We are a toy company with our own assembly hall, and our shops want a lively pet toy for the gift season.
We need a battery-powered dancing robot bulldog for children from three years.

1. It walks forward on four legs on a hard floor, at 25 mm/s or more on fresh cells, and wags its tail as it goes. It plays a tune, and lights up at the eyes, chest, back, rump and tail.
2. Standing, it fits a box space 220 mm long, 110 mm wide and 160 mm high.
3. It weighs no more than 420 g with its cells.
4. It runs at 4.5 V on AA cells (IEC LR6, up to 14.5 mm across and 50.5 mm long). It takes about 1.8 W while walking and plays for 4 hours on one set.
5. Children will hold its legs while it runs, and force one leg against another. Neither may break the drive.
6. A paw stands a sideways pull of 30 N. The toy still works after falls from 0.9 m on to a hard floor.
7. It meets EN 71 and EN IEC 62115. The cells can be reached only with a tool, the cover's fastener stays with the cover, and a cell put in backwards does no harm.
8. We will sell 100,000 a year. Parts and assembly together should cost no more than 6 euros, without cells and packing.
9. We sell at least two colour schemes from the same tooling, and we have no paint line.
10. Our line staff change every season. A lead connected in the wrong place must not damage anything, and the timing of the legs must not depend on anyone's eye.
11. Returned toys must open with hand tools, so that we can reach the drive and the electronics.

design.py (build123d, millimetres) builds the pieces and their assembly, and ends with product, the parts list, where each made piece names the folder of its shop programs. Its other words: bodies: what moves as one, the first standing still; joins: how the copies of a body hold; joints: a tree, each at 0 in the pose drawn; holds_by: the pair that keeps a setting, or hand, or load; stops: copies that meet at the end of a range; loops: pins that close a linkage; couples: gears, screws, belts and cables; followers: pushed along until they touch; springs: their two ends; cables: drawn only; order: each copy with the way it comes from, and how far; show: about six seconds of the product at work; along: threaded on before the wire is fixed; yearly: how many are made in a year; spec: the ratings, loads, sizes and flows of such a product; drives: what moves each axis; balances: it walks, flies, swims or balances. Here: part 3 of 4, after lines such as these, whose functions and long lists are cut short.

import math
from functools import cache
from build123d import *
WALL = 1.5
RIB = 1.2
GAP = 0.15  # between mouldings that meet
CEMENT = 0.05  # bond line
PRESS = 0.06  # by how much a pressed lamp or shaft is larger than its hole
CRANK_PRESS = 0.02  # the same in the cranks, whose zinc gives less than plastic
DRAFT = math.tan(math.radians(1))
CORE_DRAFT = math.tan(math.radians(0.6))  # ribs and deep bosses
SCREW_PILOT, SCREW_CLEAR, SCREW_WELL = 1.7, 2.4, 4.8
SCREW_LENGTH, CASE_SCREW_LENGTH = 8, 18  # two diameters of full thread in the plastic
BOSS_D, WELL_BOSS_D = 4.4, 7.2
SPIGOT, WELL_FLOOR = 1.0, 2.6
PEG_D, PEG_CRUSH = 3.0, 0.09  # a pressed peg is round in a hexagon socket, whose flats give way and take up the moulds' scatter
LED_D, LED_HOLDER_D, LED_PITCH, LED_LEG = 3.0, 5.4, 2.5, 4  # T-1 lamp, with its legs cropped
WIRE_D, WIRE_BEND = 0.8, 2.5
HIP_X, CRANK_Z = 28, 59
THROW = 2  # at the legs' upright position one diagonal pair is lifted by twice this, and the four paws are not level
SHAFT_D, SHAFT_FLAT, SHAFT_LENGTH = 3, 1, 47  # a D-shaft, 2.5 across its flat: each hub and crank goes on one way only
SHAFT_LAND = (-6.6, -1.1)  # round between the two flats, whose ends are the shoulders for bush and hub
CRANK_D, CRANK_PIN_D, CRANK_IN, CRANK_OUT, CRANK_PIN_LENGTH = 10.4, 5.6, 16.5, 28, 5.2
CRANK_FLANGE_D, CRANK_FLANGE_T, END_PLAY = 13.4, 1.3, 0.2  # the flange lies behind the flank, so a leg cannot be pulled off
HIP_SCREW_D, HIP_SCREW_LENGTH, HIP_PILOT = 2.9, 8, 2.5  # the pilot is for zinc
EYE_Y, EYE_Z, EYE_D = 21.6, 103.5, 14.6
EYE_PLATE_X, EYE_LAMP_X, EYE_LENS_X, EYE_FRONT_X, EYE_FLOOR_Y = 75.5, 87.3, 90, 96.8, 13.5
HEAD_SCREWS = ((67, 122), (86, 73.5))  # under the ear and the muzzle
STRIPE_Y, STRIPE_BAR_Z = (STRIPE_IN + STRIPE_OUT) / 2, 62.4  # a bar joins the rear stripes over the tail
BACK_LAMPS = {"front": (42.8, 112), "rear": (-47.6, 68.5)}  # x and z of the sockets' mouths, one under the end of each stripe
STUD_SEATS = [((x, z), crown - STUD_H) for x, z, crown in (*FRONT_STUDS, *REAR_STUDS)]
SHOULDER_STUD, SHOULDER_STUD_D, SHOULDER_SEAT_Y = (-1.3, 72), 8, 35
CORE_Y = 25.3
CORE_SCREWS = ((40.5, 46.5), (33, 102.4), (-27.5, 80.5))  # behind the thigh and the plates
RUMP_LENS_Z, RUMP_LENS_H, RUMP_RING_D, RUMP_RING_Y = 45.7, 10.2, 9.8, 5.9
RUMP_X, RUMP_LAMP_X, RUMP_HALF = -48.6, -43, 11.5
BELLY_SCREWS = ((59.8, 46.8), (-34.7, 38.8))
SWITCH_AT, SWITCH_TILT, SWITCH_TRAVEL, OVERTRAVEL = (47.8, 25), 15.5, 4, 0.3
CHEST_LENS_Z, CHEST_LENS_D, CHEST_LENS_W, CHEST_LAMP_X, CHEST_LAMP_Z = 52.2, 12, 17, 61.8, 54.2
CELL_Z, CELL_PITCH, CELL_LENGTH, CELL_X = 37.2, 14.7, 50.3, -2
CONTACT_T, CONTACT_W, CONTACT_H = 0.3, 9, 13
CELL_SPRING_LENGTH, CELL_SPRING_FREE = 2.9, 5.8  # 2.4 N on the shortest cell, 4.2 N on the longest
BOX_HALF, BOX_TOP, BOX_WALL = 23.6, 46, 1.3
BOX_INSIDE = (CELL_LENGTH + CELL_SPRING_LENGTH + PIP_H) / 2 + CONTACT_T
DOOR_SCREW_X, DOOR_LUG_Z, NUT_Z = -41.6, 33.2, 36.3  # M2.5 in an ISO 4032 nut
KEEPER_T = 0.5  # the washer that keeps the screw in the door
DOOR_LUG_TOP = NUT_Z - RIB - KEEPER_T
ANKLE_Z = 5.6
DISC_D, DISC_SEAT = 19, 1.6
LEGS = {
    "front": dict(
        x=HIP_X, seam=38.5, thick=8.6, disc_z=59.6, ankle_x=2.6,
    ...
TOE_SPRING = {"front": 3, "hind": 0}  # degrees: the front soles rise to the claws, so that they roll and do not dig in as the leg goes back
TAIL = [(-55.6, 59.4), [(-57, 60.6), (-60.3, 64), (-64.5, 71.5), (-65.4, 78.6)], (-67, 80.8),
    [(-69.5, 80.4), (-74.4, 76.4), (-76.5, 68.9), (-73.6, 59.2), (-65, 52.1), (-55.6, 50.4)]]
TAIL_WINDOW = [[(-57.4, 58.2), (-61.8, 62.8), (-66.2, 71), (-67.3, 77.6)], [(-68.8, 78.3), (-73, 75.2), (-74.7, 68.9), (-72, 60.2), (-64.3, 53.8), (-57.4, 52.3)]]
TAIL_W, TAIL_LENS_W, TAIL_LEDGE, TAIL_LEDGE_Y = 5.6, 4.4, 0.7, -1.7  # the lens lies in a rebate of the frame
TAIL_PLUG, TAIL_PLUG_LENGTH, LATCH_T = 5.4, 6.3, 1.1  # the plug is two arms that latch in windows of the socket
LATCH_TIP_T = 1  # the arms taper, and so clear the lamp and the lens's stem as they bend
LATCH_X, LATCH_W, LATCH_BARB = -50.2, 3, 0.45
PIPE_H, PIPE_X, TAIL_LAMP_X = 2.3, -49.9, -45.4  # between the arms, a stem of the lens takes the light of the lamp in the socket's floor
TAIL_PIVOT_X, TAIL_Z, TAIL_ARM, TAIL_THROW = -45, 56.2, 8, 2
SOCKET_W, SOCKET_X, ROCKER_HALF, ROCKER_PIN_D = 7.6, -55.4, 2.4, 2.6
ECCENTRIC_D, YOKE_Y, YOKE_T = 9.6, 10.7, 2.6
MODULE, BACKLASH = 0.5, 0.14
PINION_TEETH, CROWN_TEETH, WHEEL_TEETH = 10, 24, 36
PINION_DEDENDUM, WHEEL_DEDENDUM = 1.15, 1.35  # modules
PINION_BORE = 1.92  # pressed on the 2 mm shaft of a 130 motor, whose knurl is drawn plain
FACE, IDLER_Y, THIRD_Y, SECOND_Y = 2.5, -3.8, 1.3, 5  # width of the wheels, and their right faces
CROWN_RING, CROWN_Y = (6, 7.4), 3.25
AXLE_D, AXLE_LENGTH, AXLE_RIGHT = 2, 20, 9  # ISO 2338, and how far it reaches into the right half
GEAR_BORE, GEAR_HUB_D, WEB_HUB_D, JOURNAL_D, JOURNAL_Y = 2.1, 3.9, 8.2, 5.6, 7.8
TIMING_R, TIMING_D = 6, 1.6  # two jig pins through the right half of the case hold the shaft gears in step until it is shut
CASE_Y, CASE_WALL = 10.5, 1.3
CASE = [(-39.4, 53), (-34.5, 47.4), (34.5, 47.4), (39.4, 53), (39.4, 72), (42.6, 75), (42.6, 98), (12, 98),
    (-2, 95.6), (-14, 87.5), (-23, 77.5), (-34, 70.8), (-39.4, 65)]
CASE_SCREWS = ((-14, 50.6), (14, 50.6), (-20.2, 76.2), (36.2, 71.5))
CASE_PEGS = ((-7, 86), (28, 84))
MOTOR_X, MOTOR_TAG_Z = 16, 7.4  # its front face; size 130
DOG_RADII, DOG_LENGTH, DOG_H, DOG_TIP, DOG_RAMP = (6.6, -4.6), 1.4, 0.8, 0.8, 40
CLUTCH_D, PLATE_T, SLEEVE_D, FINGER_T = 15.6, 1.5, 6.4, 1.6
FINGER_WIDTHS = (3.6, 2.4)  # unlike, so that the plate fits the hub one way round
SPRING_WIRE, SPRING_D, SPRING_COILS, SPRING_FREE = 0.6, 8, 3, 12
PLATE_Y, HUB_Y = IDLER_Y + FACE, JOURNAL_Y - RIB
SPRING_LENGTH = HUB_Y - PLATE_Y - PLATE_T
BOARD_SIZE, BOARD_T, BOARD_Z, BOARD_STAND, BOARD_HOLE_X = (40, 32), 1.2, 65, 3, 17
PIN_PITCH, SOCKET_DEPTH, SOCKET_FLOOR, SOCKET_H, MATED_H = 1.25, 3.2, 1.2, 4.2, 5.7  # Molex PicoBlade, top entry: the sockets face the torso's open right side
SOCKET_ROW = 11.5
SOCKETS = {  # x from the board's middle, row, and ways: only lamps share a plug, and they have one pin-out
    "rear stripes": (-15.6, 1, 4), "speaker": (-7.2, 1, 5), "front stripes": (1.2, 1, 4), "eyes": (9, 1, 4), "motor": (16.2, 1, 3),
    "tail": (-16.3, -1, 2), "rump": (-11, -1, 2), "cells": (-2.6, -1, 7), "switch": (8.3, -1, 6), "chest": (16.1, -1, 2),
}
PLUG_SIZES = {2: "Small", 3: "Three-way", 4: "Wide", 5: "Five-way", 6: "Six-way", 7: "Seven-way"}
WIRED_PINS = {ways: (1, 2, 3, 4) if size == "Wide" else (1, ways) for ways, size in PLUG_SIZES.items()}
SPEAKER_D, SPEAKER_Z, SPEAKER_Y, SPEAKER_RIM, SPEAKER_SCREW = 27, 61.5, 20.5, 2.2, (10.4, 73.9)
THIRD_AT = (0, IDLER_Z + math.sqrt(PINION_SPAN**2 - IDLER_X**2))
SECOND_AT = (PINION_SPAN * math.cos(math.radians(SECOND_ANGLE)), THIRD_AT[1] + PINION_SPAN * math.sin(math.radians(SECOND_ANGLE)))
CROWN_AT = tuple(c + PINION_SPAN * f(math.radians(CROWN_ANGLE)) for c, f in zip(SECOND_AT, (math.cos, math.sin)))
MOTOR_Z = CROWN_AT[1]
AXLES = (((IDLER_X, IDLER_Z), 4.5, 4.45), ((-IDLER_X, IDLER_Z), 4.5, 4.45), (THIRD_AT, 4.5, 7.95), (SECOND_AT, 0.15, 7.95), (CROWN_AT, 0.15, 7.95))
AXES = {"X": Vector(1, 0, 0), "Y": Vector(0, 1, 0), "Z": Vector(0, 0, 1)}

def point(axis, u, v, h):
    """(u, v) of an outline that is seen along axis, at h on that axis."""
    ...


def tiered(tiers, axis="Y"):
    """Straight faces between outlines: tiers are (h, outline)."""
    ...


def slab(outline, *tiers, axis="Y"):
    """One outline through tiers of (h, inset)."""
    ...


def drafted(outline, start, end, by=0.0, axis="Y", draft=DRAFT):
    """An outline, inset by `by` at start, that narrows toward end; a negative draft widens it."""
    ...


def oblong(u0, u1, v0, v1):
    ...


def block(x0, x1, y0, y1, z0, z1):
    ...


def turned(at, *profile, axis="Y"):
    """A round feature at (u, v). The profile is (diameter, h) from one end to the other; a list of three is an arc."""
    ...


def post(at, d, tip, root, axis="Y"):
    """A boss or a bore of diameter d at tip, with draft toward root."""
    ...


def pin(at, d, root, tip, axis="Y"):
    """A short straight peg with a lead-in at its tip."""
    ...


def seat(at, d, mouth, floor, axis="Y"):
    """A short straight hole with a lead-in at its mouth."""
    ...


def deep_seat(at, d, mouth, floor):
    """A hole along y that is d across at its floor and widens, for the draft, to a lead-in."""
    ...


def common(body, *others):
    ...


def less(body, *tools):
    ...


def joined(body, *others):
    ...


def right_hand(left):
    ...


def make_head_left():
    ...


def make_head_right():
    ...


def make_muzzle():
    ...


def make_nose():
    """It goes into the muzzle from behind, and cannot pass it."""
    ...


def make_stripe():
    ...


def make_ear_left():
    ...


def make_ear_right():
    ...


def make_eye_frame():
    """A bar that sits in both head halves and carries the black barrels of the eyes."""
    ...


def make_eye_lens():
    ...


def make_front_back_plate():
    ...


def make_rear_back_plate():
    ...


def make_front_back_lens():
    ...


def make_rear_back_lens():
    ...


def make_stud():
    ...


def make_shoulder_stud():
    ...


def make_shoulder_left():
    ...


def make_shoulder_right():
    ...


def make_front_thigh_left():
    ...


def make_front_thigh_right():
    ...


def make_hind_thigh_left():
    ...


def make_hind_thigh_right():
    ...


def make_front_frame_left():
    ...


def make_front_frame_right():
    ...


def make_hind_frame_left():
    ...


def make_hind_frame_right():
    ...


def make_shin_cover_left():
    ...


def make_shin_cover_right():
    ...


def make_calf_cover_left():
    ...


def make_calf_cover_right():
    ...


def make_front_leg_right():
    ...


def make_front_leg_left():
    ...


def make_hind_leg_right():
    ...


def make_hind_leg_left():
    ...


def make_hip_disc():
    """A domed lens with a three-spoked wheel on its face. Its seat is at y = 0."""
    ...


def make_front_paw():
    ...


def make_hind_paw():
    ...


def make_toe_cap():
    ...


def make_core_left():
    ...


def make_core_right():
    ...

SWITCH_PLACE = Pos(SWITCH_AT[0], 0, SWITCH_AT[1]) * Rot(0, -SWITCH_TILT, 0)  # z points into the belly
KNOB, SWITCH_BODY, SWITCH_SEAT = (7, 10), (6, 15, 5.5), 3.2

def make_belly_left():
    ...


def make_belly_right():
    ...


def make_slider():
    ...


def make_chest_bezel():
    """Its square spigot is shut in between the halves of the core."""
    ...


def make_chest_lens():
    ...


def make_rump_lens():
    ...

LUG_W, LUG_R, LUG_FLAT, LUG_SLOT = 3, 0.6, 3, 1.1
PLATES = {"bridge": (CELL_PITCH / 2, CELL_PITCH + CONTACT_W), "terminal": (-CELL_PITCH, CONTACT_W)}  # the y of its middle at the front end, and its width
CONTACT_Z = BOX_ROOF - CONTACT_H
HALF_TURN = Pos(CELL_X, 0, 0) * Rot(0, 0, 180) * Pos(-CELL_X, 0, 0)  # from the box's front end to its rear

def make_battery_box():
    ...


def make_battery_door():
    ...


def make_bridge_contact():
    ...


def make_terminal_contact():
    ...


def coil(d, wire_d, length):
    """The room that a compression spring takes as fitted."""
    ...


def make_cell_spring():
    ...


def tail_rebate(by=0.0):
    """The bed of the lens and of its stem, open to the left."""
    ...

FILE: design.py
def make_tail():
    half, plug, tip = TAIL_W / 2, TAIL_PLUG / 2, SOCKET_X + TAIL_PLUG_LENGTH
    arm = [(SOCKET_X - 0.8, plug - LATCH_T), (tip, plug - LATCH_TIP_T), (tip, plug - 0.3), (tip - 0.3, plug), (SOCKET_X - 0.8, plug)]
    barb = [(LATCH_X, plug - 0.5), (tip - 0.3, plug - 0.5), (tip - 0.3, plug - 0.05), (LATCH_X + 0.15, plug + LATCH_BARB), (LATCH_X, plug + LATCH_BARB)]
    with BuildPart() as tail:
        add(slab(TAIL, (-half, 0.5), (0.6 - half, 0.06), (0, 0), (half - 0.6, 0.06), (half, 0.5)))
        add([drafted(TAIL_WINDOW, 0, -TAIL_W, TAIL_LEDGE / 2, draft=-CORE_DRAFT), *tail_rebate()], mode=Mode.SUBTRACT)
        for outline, wide in ((arm, plug), (barb, LATCH_W / 2)):
            add([slab([(x, TAIL_Z + k * z) for x, z in outline], (-wide, 0.03), (0, 0), (wide, 0.03)) for k in (-1, 1)])
    return tail.part


def make_tail_lens():
    """The stem carries the lamp's light into it, and its frosted sides let it out."""
    half, bed = TAIL_LENS_W / 2, TAIL_LEDGE_Y + CEMENT
    with BuildPart() as lens:
        add(slab(TAIL_WINDOW, (bed, -TAIL_LEDGE / 2), (half - 0.4, 0.05 - TAIL_LEDGE / 2), (half, 0)))
        add(slab(TAIL_WINDOW, (bed, TAIL_LEDGE / 2 + CEMENT), (-half, TAIL_LEDGE / 2 + 0.15)))
        add(drafted(oblong(-59, PIPE_X, TAIL_Z - PIPE_H / 2, TAIL_Z + PIPE_H / 2), bed, -bed, draft=CORE_DRAFT))
    return lens.part


def latch_window(k):
    """Through the socket's roof (1) or floor (-1)."""
    return drafted(oblong(LATCH_X - 0.1, LATCH_X + 1.5, -LATCH_W / 2 - 0.2, LATCH_W / 2 + 0.2), TAIL_Z + k * 2.6, TAIL_Z + k * 20, axis="Z", draft=-DRAFT)


def make_tail_rocker():
    """The tail's square socket, on upright pivots, with the lamp in its floor and the pin that the yoke pushes."""
    x, low, high, floor = TAIL_PIVOT_X, TAIL_Z - SOCKET_W / 2, TAIL_Z + SOCKET_W / 2, SOCKET_X + TAIL_PLUG_LENGTH + 0.7
    square = lambda w: oblong(-w / 2, w / 2, TAIL_Z - w / 2, TAIL_Z + w / 2)
    arm = [(3, TAIL_Z - 2.3), (TAIL_ARM + 1.5, TAIL_Z - 2.3), (TAIL_ARM + 1.5, TAIL_Z - 0.3), (5.8, TAIL_Z - 0.3), (3, TAIL_Z + 3.2)]
    with BuildPart() as rocker:
        add(slab(square(SOCKET_W), (SOCKET_X, 0.1), (x, 0), (x + ROCKER_HALF, 0.03), axis="X"))
        add([pin((x, 0), 2.5, high - 0.5, high + 2.2, "Z"), pin((x, 0), 2.5, low + 0.5, low - 1.4, "Z")])
        add([slab(arm, (x - ROCKER_HALF, 0), (x + ROCKER_HALF, 0), axis="X"), pin((x, TAIL_ARM), ROCKER_PIN_D, TAIL_Z - 1, TAIL_Z + 2.2, "Z")])
        add(slab(square(TAIL_PLUG), (SOCKET_X - 0.1, -0.45), (SOCKET_X + 0.3, -0.13), (floor, -0.06), axis="X"), mode=Mode.SUBTRACT)
        add(block(SOCKET_X - 1, SOCKET_X + 0.8, -LATCH_W / 2 - 0.2, LATCH_W / 2 + 0.2, low - 1, high + 1), mode=Mode.SUBTRACT)
        add([latch_window(1), latch_window(-1)], mode=Mode.SUBTRACT)
        add([seat((0, TAIL_Z), LED_D - PRESS, TAIL_LAMP_X, floor - 0.5, "X"), post((0, TAIL_Z), LED_D + 1.1, TAIL_LAMP_X, x + 3, "X")], mode=Mode.SUBTRACT)
    return rocker.part


YOKE_HALF, FORK_HALF = (7.2, 9.3), 3.3


def make_tail_yoke():
    """The eccentric runs in its slot, and its fork takes the rocker's pin."""
    jaw, low, high = ROCKER_PIN_D / 2 + 0.1, TAIL_Z - 2.1, TAIL_Z + 2.2
    with BuildPart() as yoke:
        with BuildSketch(Plane.XZ.offset(-YOKE_Y)):
            with Locations((-HIP_X, CRANK_Z)):
                RectangleRounded(2 * YOKE_HALF[0], 2 * YOKE_HALF[1], 1.5)
                SlotCenterToCenter(2 * TAIL_THROW + 1, ECCENTRIC_D + 0.2, rotation=90, mode=Mode.SUBTRACT)
            with Locations((TAIL_PIVOT_X - FORK_HALF, low)):
                Rectangle(-HIP_X - TAIL_PIVOT_X + FORK_HALF - 6.4, high - low, align=(Align.MIN, Align.MIN))
        extrude(amount=-YOKE_T)
        add(drafted(oblong(TAIL_PIVOT_X - FORK_HALF, TAIL_PIVOT_X + FORK_HALF, TAIL_Z, high), YOKE_Y, TAIL_ARM - 1.6, 0.02, draft=CORE_DRAFT))
        add(drafted(oblong(TAIL_PIVOT_X - jaw, TAIL_PIVOT_X + jaw, low, high + 1), TAIL_ARM + jaw + 0.2, 5, draft=-CORE_DRAFT), mode=Mode.SUBTRACT)
    return yoke.part


def d_bore(start, end, press=PRESS):
    """A press fit on the crankshaft's flat, which faces +x, with a lead-in at start."""
    lead = math.copysign(0.4, end - start)
    flat = SHAFT_FLAT - press / 2
    inside = [(-3, start - lead), (flat + 0.3, start - lead), (flat + 0.3, start), (flat, start + lead), (flat, end), (-3, end)]
    return common(seat((0, 0), SHAFT_D - press, start, end), slab(inside, (-3, 0), (3, 0), axis="Z"))


def make_eccentric():
    """Its flange keeps the yoke on, and its hub runs out to the crank."""
    with BuildPart() as cam:
        add(turned((0, -TAIL_THROW), (ECCENTRIC_D - 0.6, YOKE_Y - 0.1), (ECCENTRIC_D, YOKE_Y + 0.2), (ECCENTRIC_D, YOKE_Y + YOKE_T + 0.2),
            (ECCENTRIC_D + 2.4, YOKE_Y + YOKE_T + 0.2), (ECCENTRIC_D + 2.4, YOKE_Y + YOKE_T + 1.2)))
        add(post((0, 0), 6.1, CRANK_IN - END_PLAY, YOKE_Y + YOKE_T + 1))
        add(d_bore(YOKE_Y - 0.1, CRANK_IN), mode=Mode.SUBTRACT)
    return cam.part


# ---------------------------------------------------------------- Gearbox

def teeth(count, start, end, axis="Y"):
    """Involute teeth of 20 degrees, the first on +x, with short tips and radial roots."""
    pitch = MODULE * count / 2
    base, tip, root = pitch * math.cos(math.radians(20)), pitch + MODULE * (0.9 if count > 20 else 1), pitch - MODULE * (WHEEL_DEDENDUM if count > 20 else PINION_DEDENDUM)
    involute = lambda r: math.tan(a := math.acos(min(base / r, 1))) - a
    half = lambda r: (math.pi * MODULE - BACKLASH * (1.5 if count > 20 else 0.5)) / (4 * pitch) + involute(pitch) - involute(r)
    at = lambda r, a: point(axis, r * math.cos(a), r * math.sin(a), start)
    low, edges = max(base, root), []
    for k in range(count):
        a, following = 2 * math.pi * k / count, 2 * math.pi * (k + 1) / count
        for side in (-1, 1):
            edges.append(Edge.make_three_point_arc(*(at(r, a + side * half(r)) for r in (low, (low + tip) / 2, tip))))
            if low > root:
                edges.append(Edge.make_line(at(root, a + side * half(low)), at(low, a + side * half(low))))
        edges += [Edge.make_line(at(tip, a - half(tip)), at(tip, a + half(tip))), Edge.make_line(at(root, a + half(low)), at(root, following - half(low)))]
    return Solid.extrude(Face(Wire.combine(edges)[0]), AXES[axis] * (end - start))


def wheel(y):
    """A 36-tooth wheel, dished on both sides."""
    rim = MODULE * WHEEL_TEETH - 3.8
    dish = lambda face, floor: less(turned((0, 0), (rim, face), (rim - 0.3, floor)), turned((0, 0), (WEB_HUB_D, face), (WEB_HUB_D + 0.3, floor)))
    return less(teeth(WHEEL_TEETH, y, y + FACE), dish(y, y + 0.55), dish(y + FACE, y + FACE - 0.55))


def axle_bore():
    return turned((0, 0), (GEAR_BORE, -12), (GEAR_BORE, 12))


def make_motor_pinion():
    with BuildPart() as pinion:
        add(teeth(PINION_TEETH, 0, 4, "Z"))
        add(turned((0, 0), (PINION_BORE, -1), (PINION_BORE, 5), axis="Z"), mode=Mode.SUBTRACT)
    return pinion.part


def crown_tooth():
    """A face-gear tooth on +x; its flanks lie flatter toward the rim."""
    pitch_y, sections = MODULE * PINION_TEETH / 2, []
    for r, slope, width in ((CROWN_RING[0], 20, 0.5), (CROWN_RING[1], 33, 0.5)):
        half = lambda y: max(width / 2 + (y - pitch_y) * math.tan(math.radians(slope)), 0.1)
        tip = pitch_y - (0.4 if r == CROWN_RING[0] else 0.22)
        sections.append((r, [(tip, -half(tip)), (CROWN_Y + 0.05, -half(CROWN_Y)), (CROWN_Y + 0.05, half(CROWN_Y)), (tip, half(tip))]))
    return tiered(sections, "X")


def make_crown_gear():
    with BuildPart() as gear:
        add(turned((0, 0), (GEAR_HUB_D - 0.1, 0), (GEAR_HUB_D, CROWN_Y), (2 * CROWN_RING[1] + 0.3, CROWN_Y), (2 * CROWN_RING[1] + 0.3, CROWN_Y + 1.3)))
        add([crown_tooth().rotate(Axis.Y, 360 * k / CROWN_TEETH) for k in range(CROWN_TEETH)])
        add(teeth(PINION_TEETH, CROWN_Y + 1.3, SECOND_Y + FACE + 0.3))
        add(axle_bore(), mode=Mode.SUBTRACT)
    return gear.part


def make_second_gear():
    with BuildPart() as gear:
        add([wheel(SECOND_Y), teeth(PINION_TEETH, 0, SECOND_Y), post((0, 0), GEAR_HUB_D, SECOND_Y + FACE + 0.3, SECOND_Y + 1)])
        add(axle_bore(), mode=Mode.SUBTRACT)
    return gear.part


def make_third_gear():
    _, right, left = AXLES[2]
    with BuildPart() as gear:
        add([wheel(THIRD_Y), teeth(PINION_TEETH, GAP - right, THIRD_Y), post((0, 0), GEAR_HUB_D - 0.12, left - GAP, THIRD_Y + 1)])
        add([axle_bore(), post((0, 0), GEAR_BORE, THIRD_Y + FACE, left)], mode=Mode.SUBTRACT)
    return gear.part


def make_idler():
    _, right, left = AXLES[0]
    with BuildPart() as gear:
        add([wheel(IDLER_Y), post((0, 0), GEAR_HUB_D - 0.12, left - GAP, IDLER_Y + 1), post((0, 0), GEAR_HUB_D, GAP - right, IDLER_Y + 1)])
        add(axle_bore(), mode=Mode.SUBTRACT)
    return gear.part


def dogs(by=0.0):
    """The clutch's two ramped teeth; with by, their pockets."""
    half = lambda depth: DOG_TIP / 2 + (DOG_H - depth) / math.tan(math.radians(DOG_RAMP)) + by / 5
    side = [(PLATE_Y - depth, k * half(depth)) for depth, k in ((-0.1, -1), (DOG_H + by / 2, -1), (DOG_H + by / 2, 1), (-0.1, 1))]
    return [slab(side, (r - DOG_LENGTH / 2 - by, 0), (r + DOG_LENGTH / 2 + by, 0), axis="X") for r in DOG_RADII]


def fingers(by=0.0):
    """The hub's two drivers; with by, their notches in the plate."""
    r = CLUTCH_D / 2 - 0.3
    return [drafted(oblong(-width / 2, width / 2, *sorted((k * (r - FINGER_T), k * (r + 10 * by)))), HUB_Y + 0.1, PLATE_Y + 0.3 - 10 * by, -by, draft=CORE_DRAFT)
        for k, width in zip((-1, 1), FINGER_WIDTHS)]


def make_shaft_gear():
    """It turns on the shaft's round land when the clutch slips."""
    with BuildPart() as gear:
        add([teeth(WHEEL_TEETH, IDLER_Y, PLATE_Y), post((0, 0), JOURNAL_D, SHAFT_LAND[0], IDLER_Y + 1)])
        add([seat((0, 0), SHAFT_D + 0.1, SHAFT_LAND[0], 0), seat((0, -TIMING_R), TIMING_D, IDLER_Y, IDLER_Y + 1.6), *dogs(GAP)], mode=Mode.SUBTRACT)
    return gear.part


def make_clutch_plate():
    """Its collar centres the spring."""
    back = PLATE_Y + PLATE_T
    with BuildPart() as plate:
        add([turned((0, 0), (CLUTCH_D, PLATE_Y), (CLUTCH_D, back), (SPRING_D + 2.6, back), (SPRING_D + 2.5, back + 1.5)), *dogs()])
        add([seat((0, 0), SPRING_D + 0.3, back + 1.5, back), seat((0, 0), SLEEVE_D + 0.2, back, PLATE_Y - 0.1), *fingers(0.2)], mode=Mode.SUBTRACT)
    return plate.part


def make_clutch_spring():
    return coil(SPRING_D, SPRING_WIRE, SPRING_LENGTH)


def make_clutch_hub():
    """Pressed to its shoulder, it shuts the spring in on its sleeve. Its journal runs in the left half of the case."""
    start, end = SHAFT_LAND[1], CASE_Y - 0.1
    with BuildPart() as hub:
        add(turned((0, 0), (SLEEVE_D - 0.8, start), (SLEEVE_D, start + 0.4), (SLEEVE_D + 0.16, HUB_Y), (CLUTCH_D, HUB_Y), (CLUTCH_D, JOURNAL_Y),
            (JOURNAL_D, JOURNAL_Y), (JOURNAL_D, end - 0.25), (JOURNAL_D - 0.5, end)))
        add(fingers())
        add(d_bore(start, end + 0.1), mode=Mode.SUBTRACT)
    return hub.part


def make_shaft_bush():
    """Pressed to its shoulder, it takes the spring's thrust from the gear. Its journal runs in the right half of the case."""
    start, end = SHAFT_LAND[0], 0.1 - CASE_Y
    with BuildPart() as bush:
        add(turned((0, 0), (JOURNAL_D + 1.6, start), (JOURNAL_D + 1.6, -JOURNAL_Y), (JOURNAL_D, -JOURNAL_Y), (JOURNAL_D, end + 0.25), (JOURNAL_D - 0.5, end)))
        add(d_bore(start, end - 0.1), mode=Mode.SUBTRACT)
    return bush.part


def make_crankshaft():
    with BuildPart() as shaft:
        with BuildSketch(Plane.XZ):
            Circle(SHAFT_D / 2)
        extrude(amount=SHAFT_LENGTH / 2, both=True)
        add([block(SHAFT_FLAT, SHAFT_D, *ends, -SHAFT_D, SHAFT_D) for ends in ((-SHAFT_LENGTH, SHAFT_LAND[0]), (SHAFT_LAND[1], SHAFT_LENGTH))], mode=Mode.SUBTRACT)
    return shaft.part


def make_crank():
    """Pressed home on the shaft's end. Its pin stands square to the flat, so the same crank on the other end lies half a turn away."""
    tip, flange = CRANK_OUT + CRANK_PIN_LENGTH, CORE_Y - WALL - END_PLAY
    with BuildPart() as crank:
        add(turned((0, 0), (6.2, CRANK_IN), (6.4, flange - CRANK_FLANGE_T), (CRANK_FLANGE_D, flange - CRANK_FLANGE_T), (CRANK_FLANGE_D, flange), (CRANK_D + 0.05, flange),
            (CRANK_D - 0.05, CRANK_OUT - 0.3), (CRANK_D - 0.6, CRANK_OUT)))
        add(pin((0, THROW), CRANK_PIN_D, CRANK_OUT - 1, tip))
        add(d_bore(CRANK_IN, SHAFT_LENGTH / 2, CRANK_PRESS), mode=Mode.SUBTRACT)
        add(turned((0, THROW), (HIP_PILOT - 0.1, tip - HIP_SCREW_LENGTH - 0.6), (HIP_PILOT + 0.08, tip - 0.3), (HIP_SCREW_D, tip)), mode=Mode.SUBTRACT)
    return crank.part


TIMING_HOLES = ((HIP_X, CRANK_Z - TIMING_R), (-HIP_X, CRANK_Z + TIMING_R))  # the rear shaft stands half a turn from the front one


def motor_holes(by=0.0):
    """Seats for the motor's two bearing bosses, and the holes for its wires."""
    bore = lambda z, d, x0, x1: turned((0, MOTOR_Z + z), (d - 2 * by, x0), (d - 2 * by, x1), axis="X")
    return [bore(0, 6.05, MOTOR_X - 3, MOTOR_X + 1), bore(0, 10.05, MOTOR_X + 24, 45), *(bore(z, 2.2, MOTOR_X + 24, 45) for z in (-MOTOR_TAG_Z, MOTOR_TAG_Z))]


def case_half(side):
    wall_y, mouth = CASE_Y - CASE_WALL, 1 if side == "right" else 2
    ribs = [drafted(oblong(MOTOR_X - 1.3, MOTOR_X, MOTOR_Z - 9, 99), -1, 11, 0.15, draft=-CORE_DRAFT)]
    ribs += [drafted(oblong(x, x + RIB, MOTOR_Z - 6, MOTOR_Z + 6), 7.55, 11, draft=-DRAFT) for x in (MOTOR_X + 4, MOTOR_X + 19)]  # bear on the can's flats
    bosses = [post(axle[0], 4, axle[mouth], 11) for axle in AXLES] + [post((x, CRANK_Z), JOURNAL_D + 2.8, JOURNAL_Y + 0.2, 11) for x in (-HIP_X, HIP_X)]
    stands, stand_y = [(x, BOARD_Z) for x in (-BOARD_HOLE_X, BOARD_HOLE_X)], CASE_Y + BOARD_STAND
    stand_floor = stand_y + BOARD_T - SCREW_LENGTH - 0.6
    axle_floor = (AXLE_RIGHT if side == "right" else AXLE_LENGTH - AXLE_RIGHT) + 0.2
    bosses += [post(p, BOSS_D + 0.1, -1, 11) for p in CASE_SCREWS] + [post(p, BOSS_D, stand_floor - RIB, 11) for p in stands if side == "right"]
    with BuildPart() as case:
        add(slab(CASE, (0, 0), (CASE_Y - 0.6, 0.15), (CASE_Y, 0.75)))
        add(less(drafted(CASE, -1, wall_y, CASE_WALL), *ribs, *bosses), mode=Mode.SUBTRACT)
        add([pin(p, PEG_D, CASE_Y - 0.5, CASE_Y + 2.8) for p in CASE_PEGS])
        if side == "left":
            add([post(axle[0], 4.6, axle_floor + 1.1, CASE_Y - 0.5) for axle in AXLES])
        add([deep_seat(axle[0], AXLE_D + 0.02, axle[mouth], axle_floor) for axle in AXLES], mode=Mode.SUBTRACT)
        add([seat((x, CRANK_Z), JOURNAL_D + 0.2, JOURNAL_Y + 0.2, 12) for x in (-HIP_X, HIP_X)], mode=Mode.SUBTRACT)
        add(motor_holes(), mode=Mode.SUBTRACT)
        if side == "right":
            add([post(p, BOSS_D + 0.1, stand_y, CASE_Y - 0.5) for p in stands])
            add([turned(p, (SCREW_PILOT - 0.08, stand_floor), (SCREW_PILOT + 0.08, stand_y - 0.25), (SCREW_PILOT + 1, stand_y + 0.25)) for p in stands], mode=Mode.SUBTRACT)
            add([post(p, SCREW_CLEAR - 0.1, 12, -1) for p in CASE_SCREWS], mode=Mode.SUBTRACT)
            add([seat(p, TIMING_D, CASE_Y, wall_y - 0.1) for p in TIMING_HOLES], mode=Mode.SUBTRACT)
        else:
            add([drafted(oblong(-HIP_X - 5.5, -HIP_X + 7, z - 0.6, z + 0.6), CASE_Y - 0.7, CASE_Y + 2.3)
                for z in (CRANK_Z - YOKE_HALF[1] - 0.8, CRANK_Z + YOKE_HALF[1] + 0.8)])  # the yoke's rails
            add([deep_seat(p, SCREW_PILOT - 0.1, 0, CASE_SCREW_LENGTH - CASE_Y + 0.6) for p in CASE_SCREWS], mode=Mode.SUBTRACT)
    return case.part


def make_case_left():
    return case_half("left")


def make_case_right():
    return right_hand(case_half("right"))


def make_board():
    with BuildPart() as board:
        with BuildSketch():
            Rectangle(*BOARD_SIZE)
            with Locations((-BOARD_HOLE_X, 0), (BOARD_HOLE_X, 0)):
                Circle(SCREW_CLEAR / 2, mode=Mode.SUBTRACT)
        extrude(amount=BOARD_T)
    return board.part


# ---------------------------------------------------------------- Bought parts

def screw(d, length, head_d, head_h, point_length, tip_d, washer=0.0):
    rim = [(washer, 0), (washer, 0.5), (head_d, 0.5)] if washer else [(head_d, 0)]
    with BuildPart() as fastener:
        add(turned((0, 0), (tip_d, -length), (d, point_length - length), (d, 0), *rim,
            [(head_d, head_h * 0.5), (head_d * 0.9, head_h * 0.82), (head_d * 0.62, head_h)], axis="Z"))
        with BuildSketch(Plane.XY.offset(head_h)):
            Rectangle(head_d * 0.5, 0.5)
            Rectangle(0.5, head_d * 0.5)
        extrude(amount=-0.9, mode=Mode.SUBTRACT)
    return fastener.part


def make_screw():
    return screw(2.2, SCREW_LENGTH, 4.2, 1.83, 1.76, 0.4)


def make_case_screw():
    return screw(2.2, CASE_SCREW_LENGTH, 4.2, 1.83, 1.76, 0.4)


def make_speaker_screw():
    return screw(2.2, 5, 4.2, 1.9, 0.8, 1.2, 7)


def make_hip_screw():
    return screw(HIP_SCREW_D, HIP_SCREW_LENGTH, 5.2, 2.3, 1, 1.6, 7)


def make_door_screw():
    return screw(2.5, 6, 5, 2.1, 0.3, 1.9)


def make_door_nut():
    with BuildPart() as nut:
        with BuildSketch():
            RegularPolygon(2.5, 6, major_radius=False)
            Circle(1.25, mode=Mode.SUBTRACT)
        extrude(amount=2)
    return nut.part


def make_screw_keeper():
    with BuildPart() as washer:
        with BuildSketch():
            Circle(2.5)
            Circle(2.45 / 2, mode=Mode.SUBTRACT)
        extrude(amount=KEEPER_T)
    return washer.part


def make_axle():
    with BuildPart() as axle:
        Cylinder(AXLE_D / 2, AXLE_LENGTH, align=(Align.CENTER, Align.CENTER, Align.MIN))
        chamfer(axle.edges().filter_by(GeomType.CIRCLE), 0.2)
    return axle.part


def make_motor():
    with BuildPart() as can:
        with BuildSketch():
            Circle(10)
            Rectangle(20, 15, mode=Mode.INTERSECT)
        extrude(amount=-25)
        add([turned((0, 0), (10, -27), (10, -25), axis="Z"), turned((0, 0), (6, 0), (6, 1.6), axis="Z")])
        add(turned((0, 0), (2.04, -26), (2.04, -22), (13, -22), (13, -3), (2.04, -3), (2.04, 2), axis="Z"), mode=Mode.SUBTRACT)
    return can.part


def make_motor_rotor():
    with BuildPart() as rotor:
        add(turned((0, 0), (2, -25.9), (2, -21.9), (12.4, -21.9), (12.4, -3.1), (2, -3.1), (2, 9.3), (1.6, 9.5), axis="Z"))
    return rotor.part


def make_cell():
    with BuildPart() as cell:
        add(turned((0, 0), (13.5, 0), (14.3, 0.5), (14.3, 48.6), (13.5, 49.1), (5.1, 49.1), (5.1, CELL_LENGTH), axis="Z"))
    return cell.part


def make_lamp():
    with BuildPart() as lamp:
        add(turned((0, 0), (3.8, 0), (3.8, 1), (LED_D, 1), [(LED_D, 3.66), (2.12, 4.72), (0.3, 5.16)], axis="Z"))
        with BuildSketch():
            with Locations((-LED_PITCH / 2, 0), (LED_PITCH / 2, 0)):
                Rectangle(0.5, 0.5)
        extrude(amount=-LED_LEG)
    return lamp.part


def plug_nose(ways, by=0.0):
    """What enters the socket, with the key that lets it in one way round."""
    half = (ways - 1) * PIN_PITCH / 2 + 1 + by
    return joined(block(-half, half, -1.1 - by, 0.9 + by, SOCKET_FLOOR, SOCKET_H), block(-0.6, 0.6, 0.9, SOCKET_DEPTH / 2, 2, SOCKET_H))


def board_socket(ways):
    with BuildPart() as header:
        Box((ways - 1) * PIN_PITCH + 3, SOCKET_DEPTH, SOCKET_H, align=(Align.CENTER, Align.CENTER, Align.MIN))
        add(plug_nose(ways), mode=Mode.SUBTRACT)
    return header.part


def lead_plug(ways):
    # A friction lock holds it. Its contacts and the socket's pins are left undrawn
    with BuildPart() as housing:
        with Locations((0, 0, SOCKET_H)):
            Box((ways - 1) * PIN_PITCH + 3, SOCKET_DEPTH, MATED_H - SOCKET_H, align=(Align.CENTER, Align.CENTER, Align.MIN))
        add(plug_nose(ways, 0.02))
        with BuildSketch():
            with GridLocations(PIN_PITCH, 0, ways, 1):
                Rectangle(WIRE_D + 0.1, WIRE_D + 0.1)
        extrude(amount=MATED_H, mode=Mode.SUBTRACT)
    return housing.part


def make_small_socket():
    return board_socket(2)


def make_three_way_socket():
    return board_socket(3)


def make_wide_socket():
    return board_socket(4)


def make_five_way_socket():
    return board_socket(5)


def make_six_way_socket():
    return board_socket(6)


def make_seven_way_socket():
    return board_socket(7)


def make_small_plug():
    return lead_plug(2)


def make_three_way_plug():
    return lead_plug(3)


def make_wide_plug():
    return lead_plug(4)


def make_five_way_plug():
    return lead_plug(5)


def make_six_way_plug():
    return lead_plug(6)


def make_seven_way_plug():
    return lead_plug(7)


def make_speaker():
    with BuildPart() as speaker:
        add(turned((0, 0), (12, 1.2), (SPEAKER_D - 3, 0), (SPEAKER_D, 0), (SPEAKER_D, SPEAKER_RIM), (SPEAKER_D - 4, SPEAKER_RIM), (16, 3.6), (16, 5.6), axis="Z"))
    return speaker.part


def make_switch():
    across, along, high = SWITCH_BODY
    with BuildPart() as switch:
        add(block(-across / 2, across / 2, -along / 2, along / 2, SWITCH_SEAT, SWITCH_SEAT + high))
        add([block(-0.8, 0.8, y - 0.25, y + 0.25, SWITCH_SEAT + high, SWITCH_SEAT + high + 3) for y in (-4, 0, 4)])
        add(block(-1.55, 1.55, -1.5 - SWITCH_TRAVEL / 2, 1.5 + SWITCH_TRAVEL / 2, SWITCH_SEAT, SWITCH_SEAT + 3), mode=Mode.SUBTRACT)
    return switch.part


def make_switch_lever():
    with BuildPart() as lever:
        add(block(-1.5, 1.5, -1.5, 1.5, 0.35, SWITCH_SEAT + 2.95))
    return lever.part


# ---------------------------------------------------------------- Places

DOG = Pos(0, 0, THROW) * Rot(0, 0, -90)  # the dog's axes in the product's: it faces -y


def at(x=0, y=0, z=0, toward=None, across=None):
    """A place in the dog; with toward, the piece's z points that way."""
    return DOG * (Plane((x, y, z), x_dir=across, z_dir=toward).location if toward else Pos(x, y, z))


def where(x, y, z):
    return list((DOG * Pos(x, y, z)).position)


def way(x, y, z):
    return [y, -x, z]


LEFT, RIGHT, AHEAD, BEHIND, UP, DOWN = (0, 1, 0), (0, -1, 0), (1, 0, 0), (-1, 0, 0), (0, 0, 1), (0, 0, -1)
CORNERS = (("front", 1), ("front", -1), ("hind", 1), ("hind", -1))  # 1 is left


def lift(which, side):
    """Diagonal legs move together: the crank pin is up or down."""
    return THROW * side * (1 if which == "front" else -1)


def on_leg(which, side, x=0, out=0, z=0):
    return at(LEGS[which]["x"] + x, side * (LEGS[which]["seam"] + out), lift(which, side) + z)


def on_ankle(which, side):
    return on_leg(which, side, LEGS[which]["ankle_x"], 0, ANKLE_Z) * Rot(0, -TOE_SPRING[which], 0) * Pos(0, 0, -ANKLE_Z)


def facing(side):
    """Turns a piece that is drawn for the left side."""
    return Rot(0, 0, 90 - 90 * side)


def meshed(phase, count, other_count, a, b):
    """The angle of a tooth of the gear at b, when the gear at a has one at phase."""
    line = math.degrees(math.atan2(b[1] - a[1], b[0] - a[0]))
    return line + 180 + 180 / other_count - (phase - line) * count / other_count


FRONT_IDLER_PHASE = meshed(0, WHEEL_TEETH, WHEEL_TEETH, (HIP_X, CRANK_Z), AXLES[0][0])
REAR_IDLER_PHASE = meshed(0, WHEEL_TEETH, WHEEL_TEETH, (-HIP_X, CRANK_Z), AXLES[1][0])
THIRD_PHASE = meshed(FRONT_IDLER_PHASE, WHEEL_TEETH, PINION_TEETH, AXLES[0][0], THIRD_AT)
SECOND_PHASE = meshed(THIRD_PHASE, WHEEL_TEETH, PINION_TEETH, THIRD_AT, SECOND_AT)
CROWN_PHASE = meshed(SECOND_PHASE, WHEEL_TEETH, PINION_TEETH, SECOND_AT, CROWN_AT)
MOTOR_PHASE = 90 + 180 / PINION_TEETH - CROWN_PHASE * CROWN_TEETH / PINION_TEETH


def on_axle(place, phase):
    return at(place[0], 0, place[1]) * Rot(0, -phase, 0)


def contact_place(which, end):
    return DOG * end * Plane((CELL_X + BOX_INSIDE, PLATES[which][0], CONTACT_Z), x_dir=RIGHT, z_dir=BEHIND).location


def in_cell_bay(y, plus, along):
    """From the face of the minus plate toward the plus pole."""
    return at(CELL_X + plus * (CONTACT_T - BOX_INSIDE + along), y, CELL_Z, (plus, 0, 0))


CELLS = ((CELL_PITCH, -1), (0, 1), (-CELL_PITCH, -1))  # y, and the way of the plus pole
SWITCH_OFF = DOG * SWITCH_PLACE * Pos(0, -SWITCH_TRAVEL / 2, 0)
SHAFTS = {"front": at(HIP_X, 0, CRANK_Z), "hind": at(-HIP_X, 0, CRANK_Z) * Rot(0, 180, 0)}
BOARD_FACE = CASE_Y + BOARD_STAND + BOARD_T

# Each lamp's flange, the way that it shines, and the way that its two legs lie apart. The chest's is yellow, and the others are blue.
CHEST_LAMP = ((CHEST_LAMP_X - 1, 0, CHEST_LAMP_Z), AHEAD, LEFT)
LAMPS = (
    *(((EYE_LAMP_X - 1, y, EYE_Z), AHEAD, UP) for y in (EYE_Y, -EYE_Y)),
    *(((x, y, mouth - 1), UP, LEFT) for x, mouth in BACK_LAMPS.values() for y in (STRIPE_Y, -STRIPE_Y)),
    ((RUMP_LAMP_X + 1, 0, RUMP_LENS_Z), BEHIND, LEFT),
    ((TAIL_LAMP_X + 1, 0, TAIL_Z), BEHIND, UP),
)


def on_board(ways):
    return [at(x, -BOARD_FACE, BOARD_Z + row * SOCKET_ROW, RIGHT, AHEAD) for x, row, count in SOCKETS.values() if count == ways]

if __name__ == "__main__":
    tapping, hip_screw, small_stud, big_stud = make_screw(), make_hip_screw(), make_stud(), make_shoulder_stud()
    front_paw, hind_paw, toe_cap, disc, eye_lens = make_front_paw(), make_hind_paw(), make_toe_cap(), make_hip_disc(), make_eye_lens()
    shaft, shaft_gear, idler, crank, axle, long_screw = make_crankshaft(), make_shaft_gear(), make_idler(), make_crank(), make_axle(), make_case_screw()
    bush, clutch_plate, clutch_spring, clutch_hub = make_shaft_bush(), make_clutch_plate(), make_clutch_spring(), make_clutch_hub()
    small_socket, wide_socket, small_plug, wide_plug = make_small_socket(), make_wide_socket(), make_small_plug(), make_wide_plug()
    bridge, terminal, cell_spring, cell, lamp = make_bridge_contact(), make_terminal_contact(), make_cell_spring(), make_cell(), make_lamp()
    motor_place = at(MOTOR_X, 0, MOTOR_Z, AHEAD, UP) * Rot(180, 0, 0)
    assembly = Compound(children=[
        DOG * make_core_left(),  # Core left-1
        DOG * make_core_right(),  # Core right-1
        DOG * make_belly_left(),  # Belly left-1
        DOG * make_belly_right(),  # Belly right-1
        DOG * make_shoulder_left(),  # Shoulder left-1
        DOG * make_shoulder_right(),  # Shoulder right-1
        DOG * make_front_back_plate(),  # Front back plate-1
        DOG * make_rear_back_plate(),  # Rear back plate-1
        DOG * make_front_back_lens(),  # Front back lens-1
        DOG * make_rear_back_lens(),  # Rear back lens-1
        *[at(x, side * y, z) * facing(side) * small_stud for side in (1, -1) for (x, z), y in STUD_SEATS],  # Stud
        *[at(SHOULDER_STUD[0], side * SHOULDER_SEAT_Y, SHOULDER_STUD[1]) * facing(side) * big_stud for side in (1, -1)],  # Shoulder stud
        DOG * make_chest_bezel(),  # Chest bezel-1
        DOG * make_chest_lens(),  # Chest lens-1
        DOG * make_rump_lens(),  # Rump lens-1
        DOG * make_head_left(),  # Head left-1
        DOG * make_head_right(),  # Head right-1
        DOG * make_muzzle(),  # Muzzle-1
        DOG * make_nose(),  # Nose-1
        DOG * make_stripe(),  # Stripe-1
        DOG * make_ear_left(),  # Ear left-1
        DOG * make_ear_right(),  # Ear right-1
        DOG * make_eye_frame(),  # Eye frame-1
        *[at(EYE_LENS_X + CEMENT, y, EYE_Z) * eye_lens for y in (EYE_Y, -EYE_Y)],  # Eye lens
        on_leg("front", 1) * make_front_leg_left(),  # Front leg left-1
        on_leg("front", -1) * make_front_leg_right(),  # Front leg right-1
        on_leg("hind", 1) * make_hind_leg_left(),  # Hind leg left-1
        on_leg("hind", -1) * make_hind_leg_right(),  # Hind leg right-1
        on_leg("front", 1) * make_front_thigh_left(),  # Front thigh left-1
        on_leg("front", -1) * make_front_thigh_right(),  # Front thigh right-1
        on_leg("hind", 1) * make_hind_thigh_left(),  # Hind thigh left-1
        on_leg("hind", -1) * make_hind_thigh_right(),  # Hind thigh right-1
        on_leg("front", 1) * make_front_frame_left(),  # Front frame left-1
        on_leg("front", -1) * make_front_frame_right(),  # Front frame right-1
        on_leg("hind", 1) * make_hind_frame_left(),  # Hind frame left-1
        on_leg("hind", -1) * make_hind_frame_right(),  # Hind frame right-1
        on_leg("front", 1) * make_shin_cover_left(),  # Shin cover left-1
        on_leg("front", -1) * make_shin_cover_right(),  # Shin cover right-1
        on_leg("hind", 1) * make_calf_cover_left(),  # Calf cover left-1
        on_leg("hind", -1) * make_calf_cover_right(),  # Calf cover right-1
        *[on_ankle("front", side) * front_paw for side in (1, -1)],  # Front paw
        *[on_ankle("hind", side) * hind_paw for side in (1, -1)],  # Hind paw
        *[on_ankle(which, side) * toe_cap for which, side in CORNERS],  # Toe cap
        *[on_leg(which, side, 0, LEGS[which]["thick"] - DISC_SEAT, LEGS[which]["disc_z"]) * facing(side) * disc for which, side in CORNERS],  # Hip disc
        *[on_leg(which, side, LEGS[which][boss][0], -WELL_FLOOR, LEGS[which][boss][1]) * Rot(90 * side, 0, 0) * tapping for which, side in CORNERS for boss in ("thigh_screw", "cover_screw")],  # Leg screw
        *[at(LEGS[which]["x"], side * (CRANK_OUT + CRANK_PIN_LENGTH), CRANK_Z + lift(which, side), (0, side, 0)) * hip_screw for which, side in CORNERS],  # Hip screw
        DOG * make_tail(),  # Tail-1
        DOG * make_tail_lens(),  # Tail lens-1
        DOG * make_tail_rocker(),  # Tail rocker-1
        DOG * make_tail_yoke(),  # Tail yoke-1
        SHAFTS["hind"] * make_eccentric(),  # Eccentric-1
        DOG * make_case_left(),  # Case left-1
        DOG * make_case_right(),  # Case right-1
        motor_place * make_motor(),  # Motor-1
        motor_place * make_motor_rotor(),  # Motor rotor-1
        motor_place * Pos(0, 0, 3.5) * Rot(0, 0, MOTOR_PHASE) * make_motor_pinion(),  # Motor pinion-1
        on_axle(CROWN_AT, CROWN_PHASE) * make_crown_gear(),  # Crown gear-1
        on_axle(SECOND_AT, SECOND_PHASE) * make_second_gear(),  # Second gear-1
        on_axle(THIRD_AT, THIRD_PHASE) * make_third_gear(),  # Third gear-1
        on_axle(AXLES[0][0], FRONT_IDLER_PHASE) * idler,  # Idler-1
        on_axle(AXLES[1][0], REAR_IDLER_PHASE) * idler,  # Idler-2
        *[place * shaft for place in SHAFTS.values()],  # Crankshaft
        *[place * bush for place in SHAFTS.values()],  # Shaft bush
        *[place * shaft_gear for place in SHAFTS.values()],  # Shaft gear
        *[place * clutch_plate for place in SHAFTS.values()],  # Clutch plate
        *[at(x, HUB_Y, CRANK_Z, RIGHT) * clutch_spring for x in (HIP_X, -HIP_X)],  # Clutch spring
        *[place * clutch_hub for place in SHAFTS.values()],  # Clutch hub
        *[SHAFTS[which] * Rot(90 - 90 * side, 0, 0) * crank for which, side in CORNERS],  # Crank
        *[at(x, -AXLE_RIGHT, z, LEFT) * axle for (x, z), _, _ in AXLES],  # Axle
        *[at(x, -CASE_Y, z, RIGHT) * long_screw for x, z in CASE_SCREWS],  # Case screw
        *[at(x, -WELL_FLOOR, z, RIGHT) * tapping for x, z in CORE_SCREWS],  # Core screw
        *[at(x, -WELL_FLOOR, z, RIGHT) * tapping for x, z in BELLY_SCREWS],  # Belly screw
        *[at(x, -WELL_FLOOR, z, RIGHT) * tapping for x, z in HEAD_SCREWS],  # Head screw
        at(0, -CASE_Y - BOARD_STAND, BOARD_Z, RIGHT, AHEAD) * make_board(),  # Board-1
        *[at(x, -BOARD_FACE, BOARD_Z, RIGHT) * tapping for x in (-BOARD_HOLE_X, BOARD_HOLE_X)],  # Board screw
        *[place * small_socket for place in on_board(2)],  # Small socket
        *[place * wide_socket for place in on_board(4)],  # Wide socket
        on_board(3)[0] * make_three_way_socket(),  # Three-way socket-1
        on_board(5)[0] * make_five_way_socket(),  # Five-way socket-1
        on_board(6)[0] * make_six_way_socket(),  # Six-way socket-1
        on_board(7)[0] * make_seven_way_socket(),  # Seven-way socket-1
        *[place * small_plug for place in on_board(2)],  # Small plug
        *[place * wide_plug for place in on_board(4)],  # Wide plug
        on_board(3)[0] * make_three_way_plug(),  # Three-way plug-1
        on_board(5)[0] * make_five_way_plug(),  # Five-way plug-1
        on_board(6)[0] * make_six_way_plug(),  # Six-way plug-1
        on_board(7)[0] * make_seven_way_plug(),  # Seven-way plug-1
        at(0, SPEAKER_Y, SPEAKER_Z, RIGHT) * make_speaker(),  # Speaker-1
        at(SPEAKER_SCREW[0], SPEAKER_Y - SPEAKER_RIM, SPEAKER_SCREW[1], RIGHT) * make_speaker_screw(),  # Speaker screw-1
        *[at(*flange, toward, across) * lamp for flange, toward, across in LAMPS],  # Lamp
        at(*CHEST_LAMP[0], *CHEST_LAMP[1:]) * lamp,  # Chest lamp-1
        DOG * make_battery_box(),  # Battery box-1
        DOG * make_battery_door(),  # Battery door-1
        at(DOOR_SCREW_X, 0, DOOR_LUG_Z, DOWN) * make_door_screw(),  # Door screw-1
        at(DOOR_SCREW_X, 0, DOOR_LUG_TOP) * make_screw_keeper(),  # Screw keeper-1
        at(DOOR_SCREW_X, 0, NUT_Z, UP, LEFT) * make_door_nut(),  # Door nut-1
        *[contact_place("bridge", end) * bridge for end in (Pos(), HALF_TURN)],  # Bridge contact
        *[contact_place("terminal", end) * terminal for end in (Pos(), HALF_TURN)],  # Terminal contact
        *[in_cell_bay(y, plus, 0) * cell_spring for y, plus in CELLS],  # Cell spring
        *[in_cell_bay(y, plus, CELL_SPRING_LENGTH) * cell for y, plus in CELLS],  # Cell
        DOG * SWITCH_PLACE * make_switch(),  # Switch-1
        SWITCH_OFF * make_switch_lever(),  # Switch lever-1
        SWITCH_OFF * make_slider(),  # Slider-1
    ])


# ---------------------------------------------------------------- The product

def copies(name, *numbers):
    return [f"{name}-{k}" for k in numbers or (1,)]


def made(finish, material, *names, **more):
    return {name: {"folder": name.lower().replace(" ", "_"), "material": material, "finish": finish, **more} for name in names}


def pairs(*names):
    return [f"{name} {side}" for name in names for side in ("left", "right")]


def put(names, toward=None, travel=40, **more):
    step = {"put": [name if name[0] == "@" or name[-1].isdigit() else name + "-1" for name in ([names] if isinstance(names, str) else names)], **more}
    return {**step, "from": way(*toward), "travel": travel} if toward else step


def hinge(name, x, z, on="frame", axis=LEFT, y=0, **more):
    return {"name": name, "type": "hinge", "on": on, "moves": name, "at": where(x, y, z), "axis": way(*axis), **more}


def lead(colour, *points, end, last="frame"):
    """A 28 AWG wire from a plug on the board. Its end is soldered to a piece of the last body."""
    spots = [Vector(p) for p in points]
    ways = [Vector(RIGHT)]
    for a, b in zip(spots, spots[1:4]):  # straight out of the plug, and round two arcs
        chord = (b - a).normalized()
        ways.append(chord * 2 * chord.dot(ways[-1]) - ways[-1])
    ways += [*((c - b).normalized() + (b - a).normalized() for a, b, c in zip(spots[3:], spots[4:], spots[5:])), Vector(end)]
    bodies = ["frame"] * (len(spots) - 1) + [last]
    return {"d": WIRE_D, "finish": f"{colour} plastic", "through": [[body, where(*p), way(*d.normalized())] for body, p, d in zip(bodies, spots, ways)]}


def from_plug(name, k):
    """Wire k of a plug: its contact, where it leaves the plug, and the end of its bend toward the board's edge."""
    x, row, ways = SOCKETS[name]
    mouth = Vector(x + (WIRED_PINS[ways][k] - (ways + 1) / 2) * PIN_PITCH, -BOARD_FACE - MATED_H, BOARD_Z + row * SOCKET_ROW)
    return mouth + Vector(0, MATED_H - SOCKET_FLOOR, 0), mouth, mouth + Vector(0, -WIRE_BEND, row * WIRE_BEND)


def twin_lead(name, k, path, terminals, spread=(), **more):
    """Wires k and k + 1 of a plug, side by side along a path to two terminals. Wires that leave far apart first pass a spread point each."""
    red, black = list(from_plug(name, k)), list(from_plug(name, k + 1))
    for strand, spot in zip((red, black), spread):
        strand.append(Vector(spot))
    line = [(red[-1] + black[-1]) / 2, *map(Vector, path), sum(map(Vector, terminals), Vector()) / 2]
    apart = Vector(BEHIND)
    for before, spot, after in zip(line, line[1:], line[2:]):
        along = (after - before).normalized()
        apart = (apart - along * apart.dot(along)).normalized()
        red.append(spot + apart * WIRE_D / 2)
        black.append(spot - apart * WIRE_D / 2)
    plus, minus = sorted(map(Vector, terminals), key=lambda p: -p.dot(apart))
    return [lead("red", *red, plus, **more), lead("black", *black, minus, **more)]


def lamp_legs(flange, toward, across):
    return [Vector(flange) - Vector(toward) * (LED_LEG - 0.3) + Vector(across) * k * LED_PITCH / 2 for k in (1, -1)]


def leg_names(k):
    """The body of leg k, and its inner shell, thigh, frame, cover, paw, toe cap, disc and two screws."""
    which, side = CORNERS[k - 1]
    hand, kind = "left" if side > 0 else "right", which.capitalize()
    shells = [f"{kind} leg", f"{kind} thigh", f"{kind} frame", "Shin cover" if which == "front" else "Calf cover"]
    return f"{which} {hand} leg", [*(f"{shell} {hand}-1" for shell in shells), f"{kind} paw-{2 - k % 2}",
        f"Toe cap-{k}", f"Hip disc-{k}", *copies("Leg screw", 2 * k - 1, 2 * k)]


def leg_order(k):
    name, (inner, thigh, frame, cover, foot, toes, disc, *screws) = leg_names(k)
    side = CORNERS[k - 1][1]
    out, inward = (0, side, 0), (0, -side, 0)
    tilt = math.radians(TOE_SPRING[CORNERS[k - 1][0]])
    return [
        {"group": f"{name} paw", "steps": [put(foot), put(toes, (-math.sin(tilt), 0, math.cos(tilt)), 15)]},
        {"group": name, "steps": [put(inner), put(f"@{name} paw", out, 20), put(frame, out, 15), put(cover, out, 15), put(thigh, out, 15), put(screws, inward, 20)]},
        put(f"@{name}", out, 25), put(f"Hip screw-{k}", out, 25), put(disc, out, 15),
    ]


def leg_joins(k):
    inner, thigh, frame, _, foot, toes, disc, *_ = leg_names(k)[1]
    return [[frame, inner, "glue"], [foot, inner, "glue"], [toes, foot, "glue"], [disc, thigh, "snap"]]


def walk(turns, seconds, **more):
    return {"move": {"front gear": 360 * turns, "front crank": 0, "rear crank": 0}, "seconds": seconds, **more}


def washer_head(d, length, pitch, grams):
    return {"bought": f"washer-head tapping screw {d}x{length}", "finish": "zinc steel", "material": "steel", "grams": grams,
        "threads": [{"male": True, "d": d, "pitch": -pitch, "from": [0, 0, 0], "to": [0, 0, -length]}]}


def connector(name, grams):
    return {"bought": f"Molex PicoBlade wire-to-board connector {name}, 1 A", "finish": IVORY, "material": "PA6", "grams": grams}


RED, BLACK, WHITE, TEAL, IVORY = "#d81e46 plastic", "#262628 plastic", "#ececec plastic", "#5fc8c4 plastic", "#f0ead8 plastic"
MOTOR_NAME, SWITCH_NAME = "DC motor size 130 with knurled shaft end, 3 to 6 V, 8600 rpm and 0.65 A stalled at 4.5 V", "slide switch SPDT 1 A 30 V, 4 mm travel with detent"
CLUTCHES = ((1, "front", HIP_X), (2, "rear", -HIP_X))
CONNECTORS = [(size, k) for ways, size in PLUG_SIZES.items() for k in range(1, len(on_board(ways)) + 1)]
LAMP_HOLDERS = ("Eye frame", "Eye frame", "Front back lens", "Front back lens", "Rear back lens", "Rear back lens", "Rump lens", "Tail rocker")
SWITCH_PINS = [tuple((SWITCH_PLACE * Pos(0, y, SWITCH_SEAT + SWITCH_BODY[2] + 3)).position) for y in (4, 0)]
LUG_X, LUG_Z, MOTOR_BACK = BOX_INSIDE - CONTACT_T - LUG_R - LUG_FLAT / 2, BOX_TOP + CONTACT_T + 0.4, MOTOR_X + 25
MINUS_PLATES = ("Bridge contact-1", "Bridge contact-2", "Terminal contact-1")

product = {
    "name": "Mecha Dog walking robot bulldog",
    "yearly": 100000,
    "pieces": {
        **made(BLACK, "ABS", *pairs("Core", "Front frame", "Hind frame"), "Stud", "Shoulder stud", "Chest bezel",
            "Eye frame", "Front paw", "Hind paw", "Battery box", "Battery door"),
        **made(RED, "ABS", *pairs("Belly", "Shoulder", "Head", "Ear", "Front leg", "Hind leg", "Front thigh", "Hind thigh", "Shin cover", "Calf cover"),
            "Front back plate", "Rear back plate", "Nose", "Toe cap", "Tail", "Slider"),
        **made(WHITE, "ABS", "Muzzle", "Stripe"),
        **made(TEAL, "ABS", "Front back lens", "Rear back lens", "Chest lens", "Rump lens", "Eye lens", "Hip disc", "Tail lens"),  # clear ABS tinted this colour
        **made(BLACK, "ABS", *pairs("Case")),
        **made(BLACK, "acetal (POM)", "Tail rocker"),
        **made("zinc steel", "zinc alloy (Zamak 5)", "Crank"),
        **made(IVORY, "acetal (POM)", "Motor pinion", "Second gear", "Idler", "Clutch plate", "Shaft bush", "Eccentric"),
        **made(IVORY, "PA6", "Crown gear", "Third gear", "Shaft gear", "Clutch hub", "Tail yoke"),
        **made("zinc steel", "free-cutting steel 11SMnPb30", "Crankshaft"),
        **made("steel", "stainless steel 304", "Clutch spring"),
        **made("nickel", "phosphor bronze", "Bridge contact", "Terminal contact", set=True),
        **made("nickel", "spring steel", "Cell spring"),
        **made("green", "FR4", "Board"),
        **{name: {"bought": f"TAPPING 2.2x{SCREW_LENGTH}"} for name in ("Leg screw", "Core screw", "Belly screw", "Head screw", "Board screw")},
        "Case screw": {"bought": f"TAPPING 2.2x{CASE_SCREW_LENGTH}"},
        "Hip screw": washer_head(HIP_SCREW_D, HIP_SCREW_LENGTH, 1.1, 0.7),
        "Speaker screw": washer_head(2.2, 5, 0.99, 0.4),
        "Door screw": {"bought": "ISO7045 M2.5x6"},
        "Door nut": {"bought": "ISO4032 M2.5"},
        "Screw keeper": {"bought": "polyamide retaining washer for M2.5, 5 x 0.5", "finish": IVORY, "material": "PA6", "grams": 0.01},
        "Axle": {"bought": f"ISO2338 {AXLE_D}x{AXLE_LENGTH}"},
        "Cell": {"bought": "CELL AA"},
        "Lamp": {"bought": "LED 3"},
        "Chest lamp": {"bought": "LED 3"},
        "Small socket": connector("53047-0210 header, 2 ways", 0.06),
        "Wide socket": connector("53047-0410 header, 4 ways", 0.1),
        "Three-way socket": connector("53047-0310 header, 3 ways", 0.08),
        "Five-way socket": connector("53047-0510 header, 5 ways", 0.12),
        "Six-way socket": connector("53047-0610 header, 6 ways", 0.14),
        "Seven-way socket": connector("53047-0710 header, 7 ways", 0.16),
        "Small plug": connector("51021-0200 plug with crimp contacts, 2 ways", 0.04),
        "Wide plug": connector("51021-0400 plug with crimp contacts, 4 ways", 0.07),
        "Three-way plug": connector("51021-0300 plug with crimp contacts, 3 ways", 0.05),
        "Five-way plug": connector("51021-0500 plug with crimp contacts, 5 ways", 0.07),
        "Six-way plug": connector("51021-0600 plug with crimp contacts, 6 ways", 0.08),
        "Seven-way plug": connector("51021-0700 plug with crimp contacts, 7 ways", 0.09),
        "Motor": {"bought": MOTOR_NAME, "finish": "zinc steel", "material": "steel", "grams": 11},
        "Motor rotor": {"bought": MOTOR_NAME, "finish": "steel", "material": "steel", "grams": 6},
        "Speaker": {"bought": "speaker 27 mm 8 ohm 0.5 W", "finish": "zinc steel", "material": "steel", "grams": 5},
        "Switch": {"bought": SWITCH_NAME, "finish": "zinc steel", "material": "steel", "grams": 1.2},
        "Switch lever": {"bought": SWITCH_NAME, "finish": BLACK, "material": "PA6", "grams": 0.1},
    },
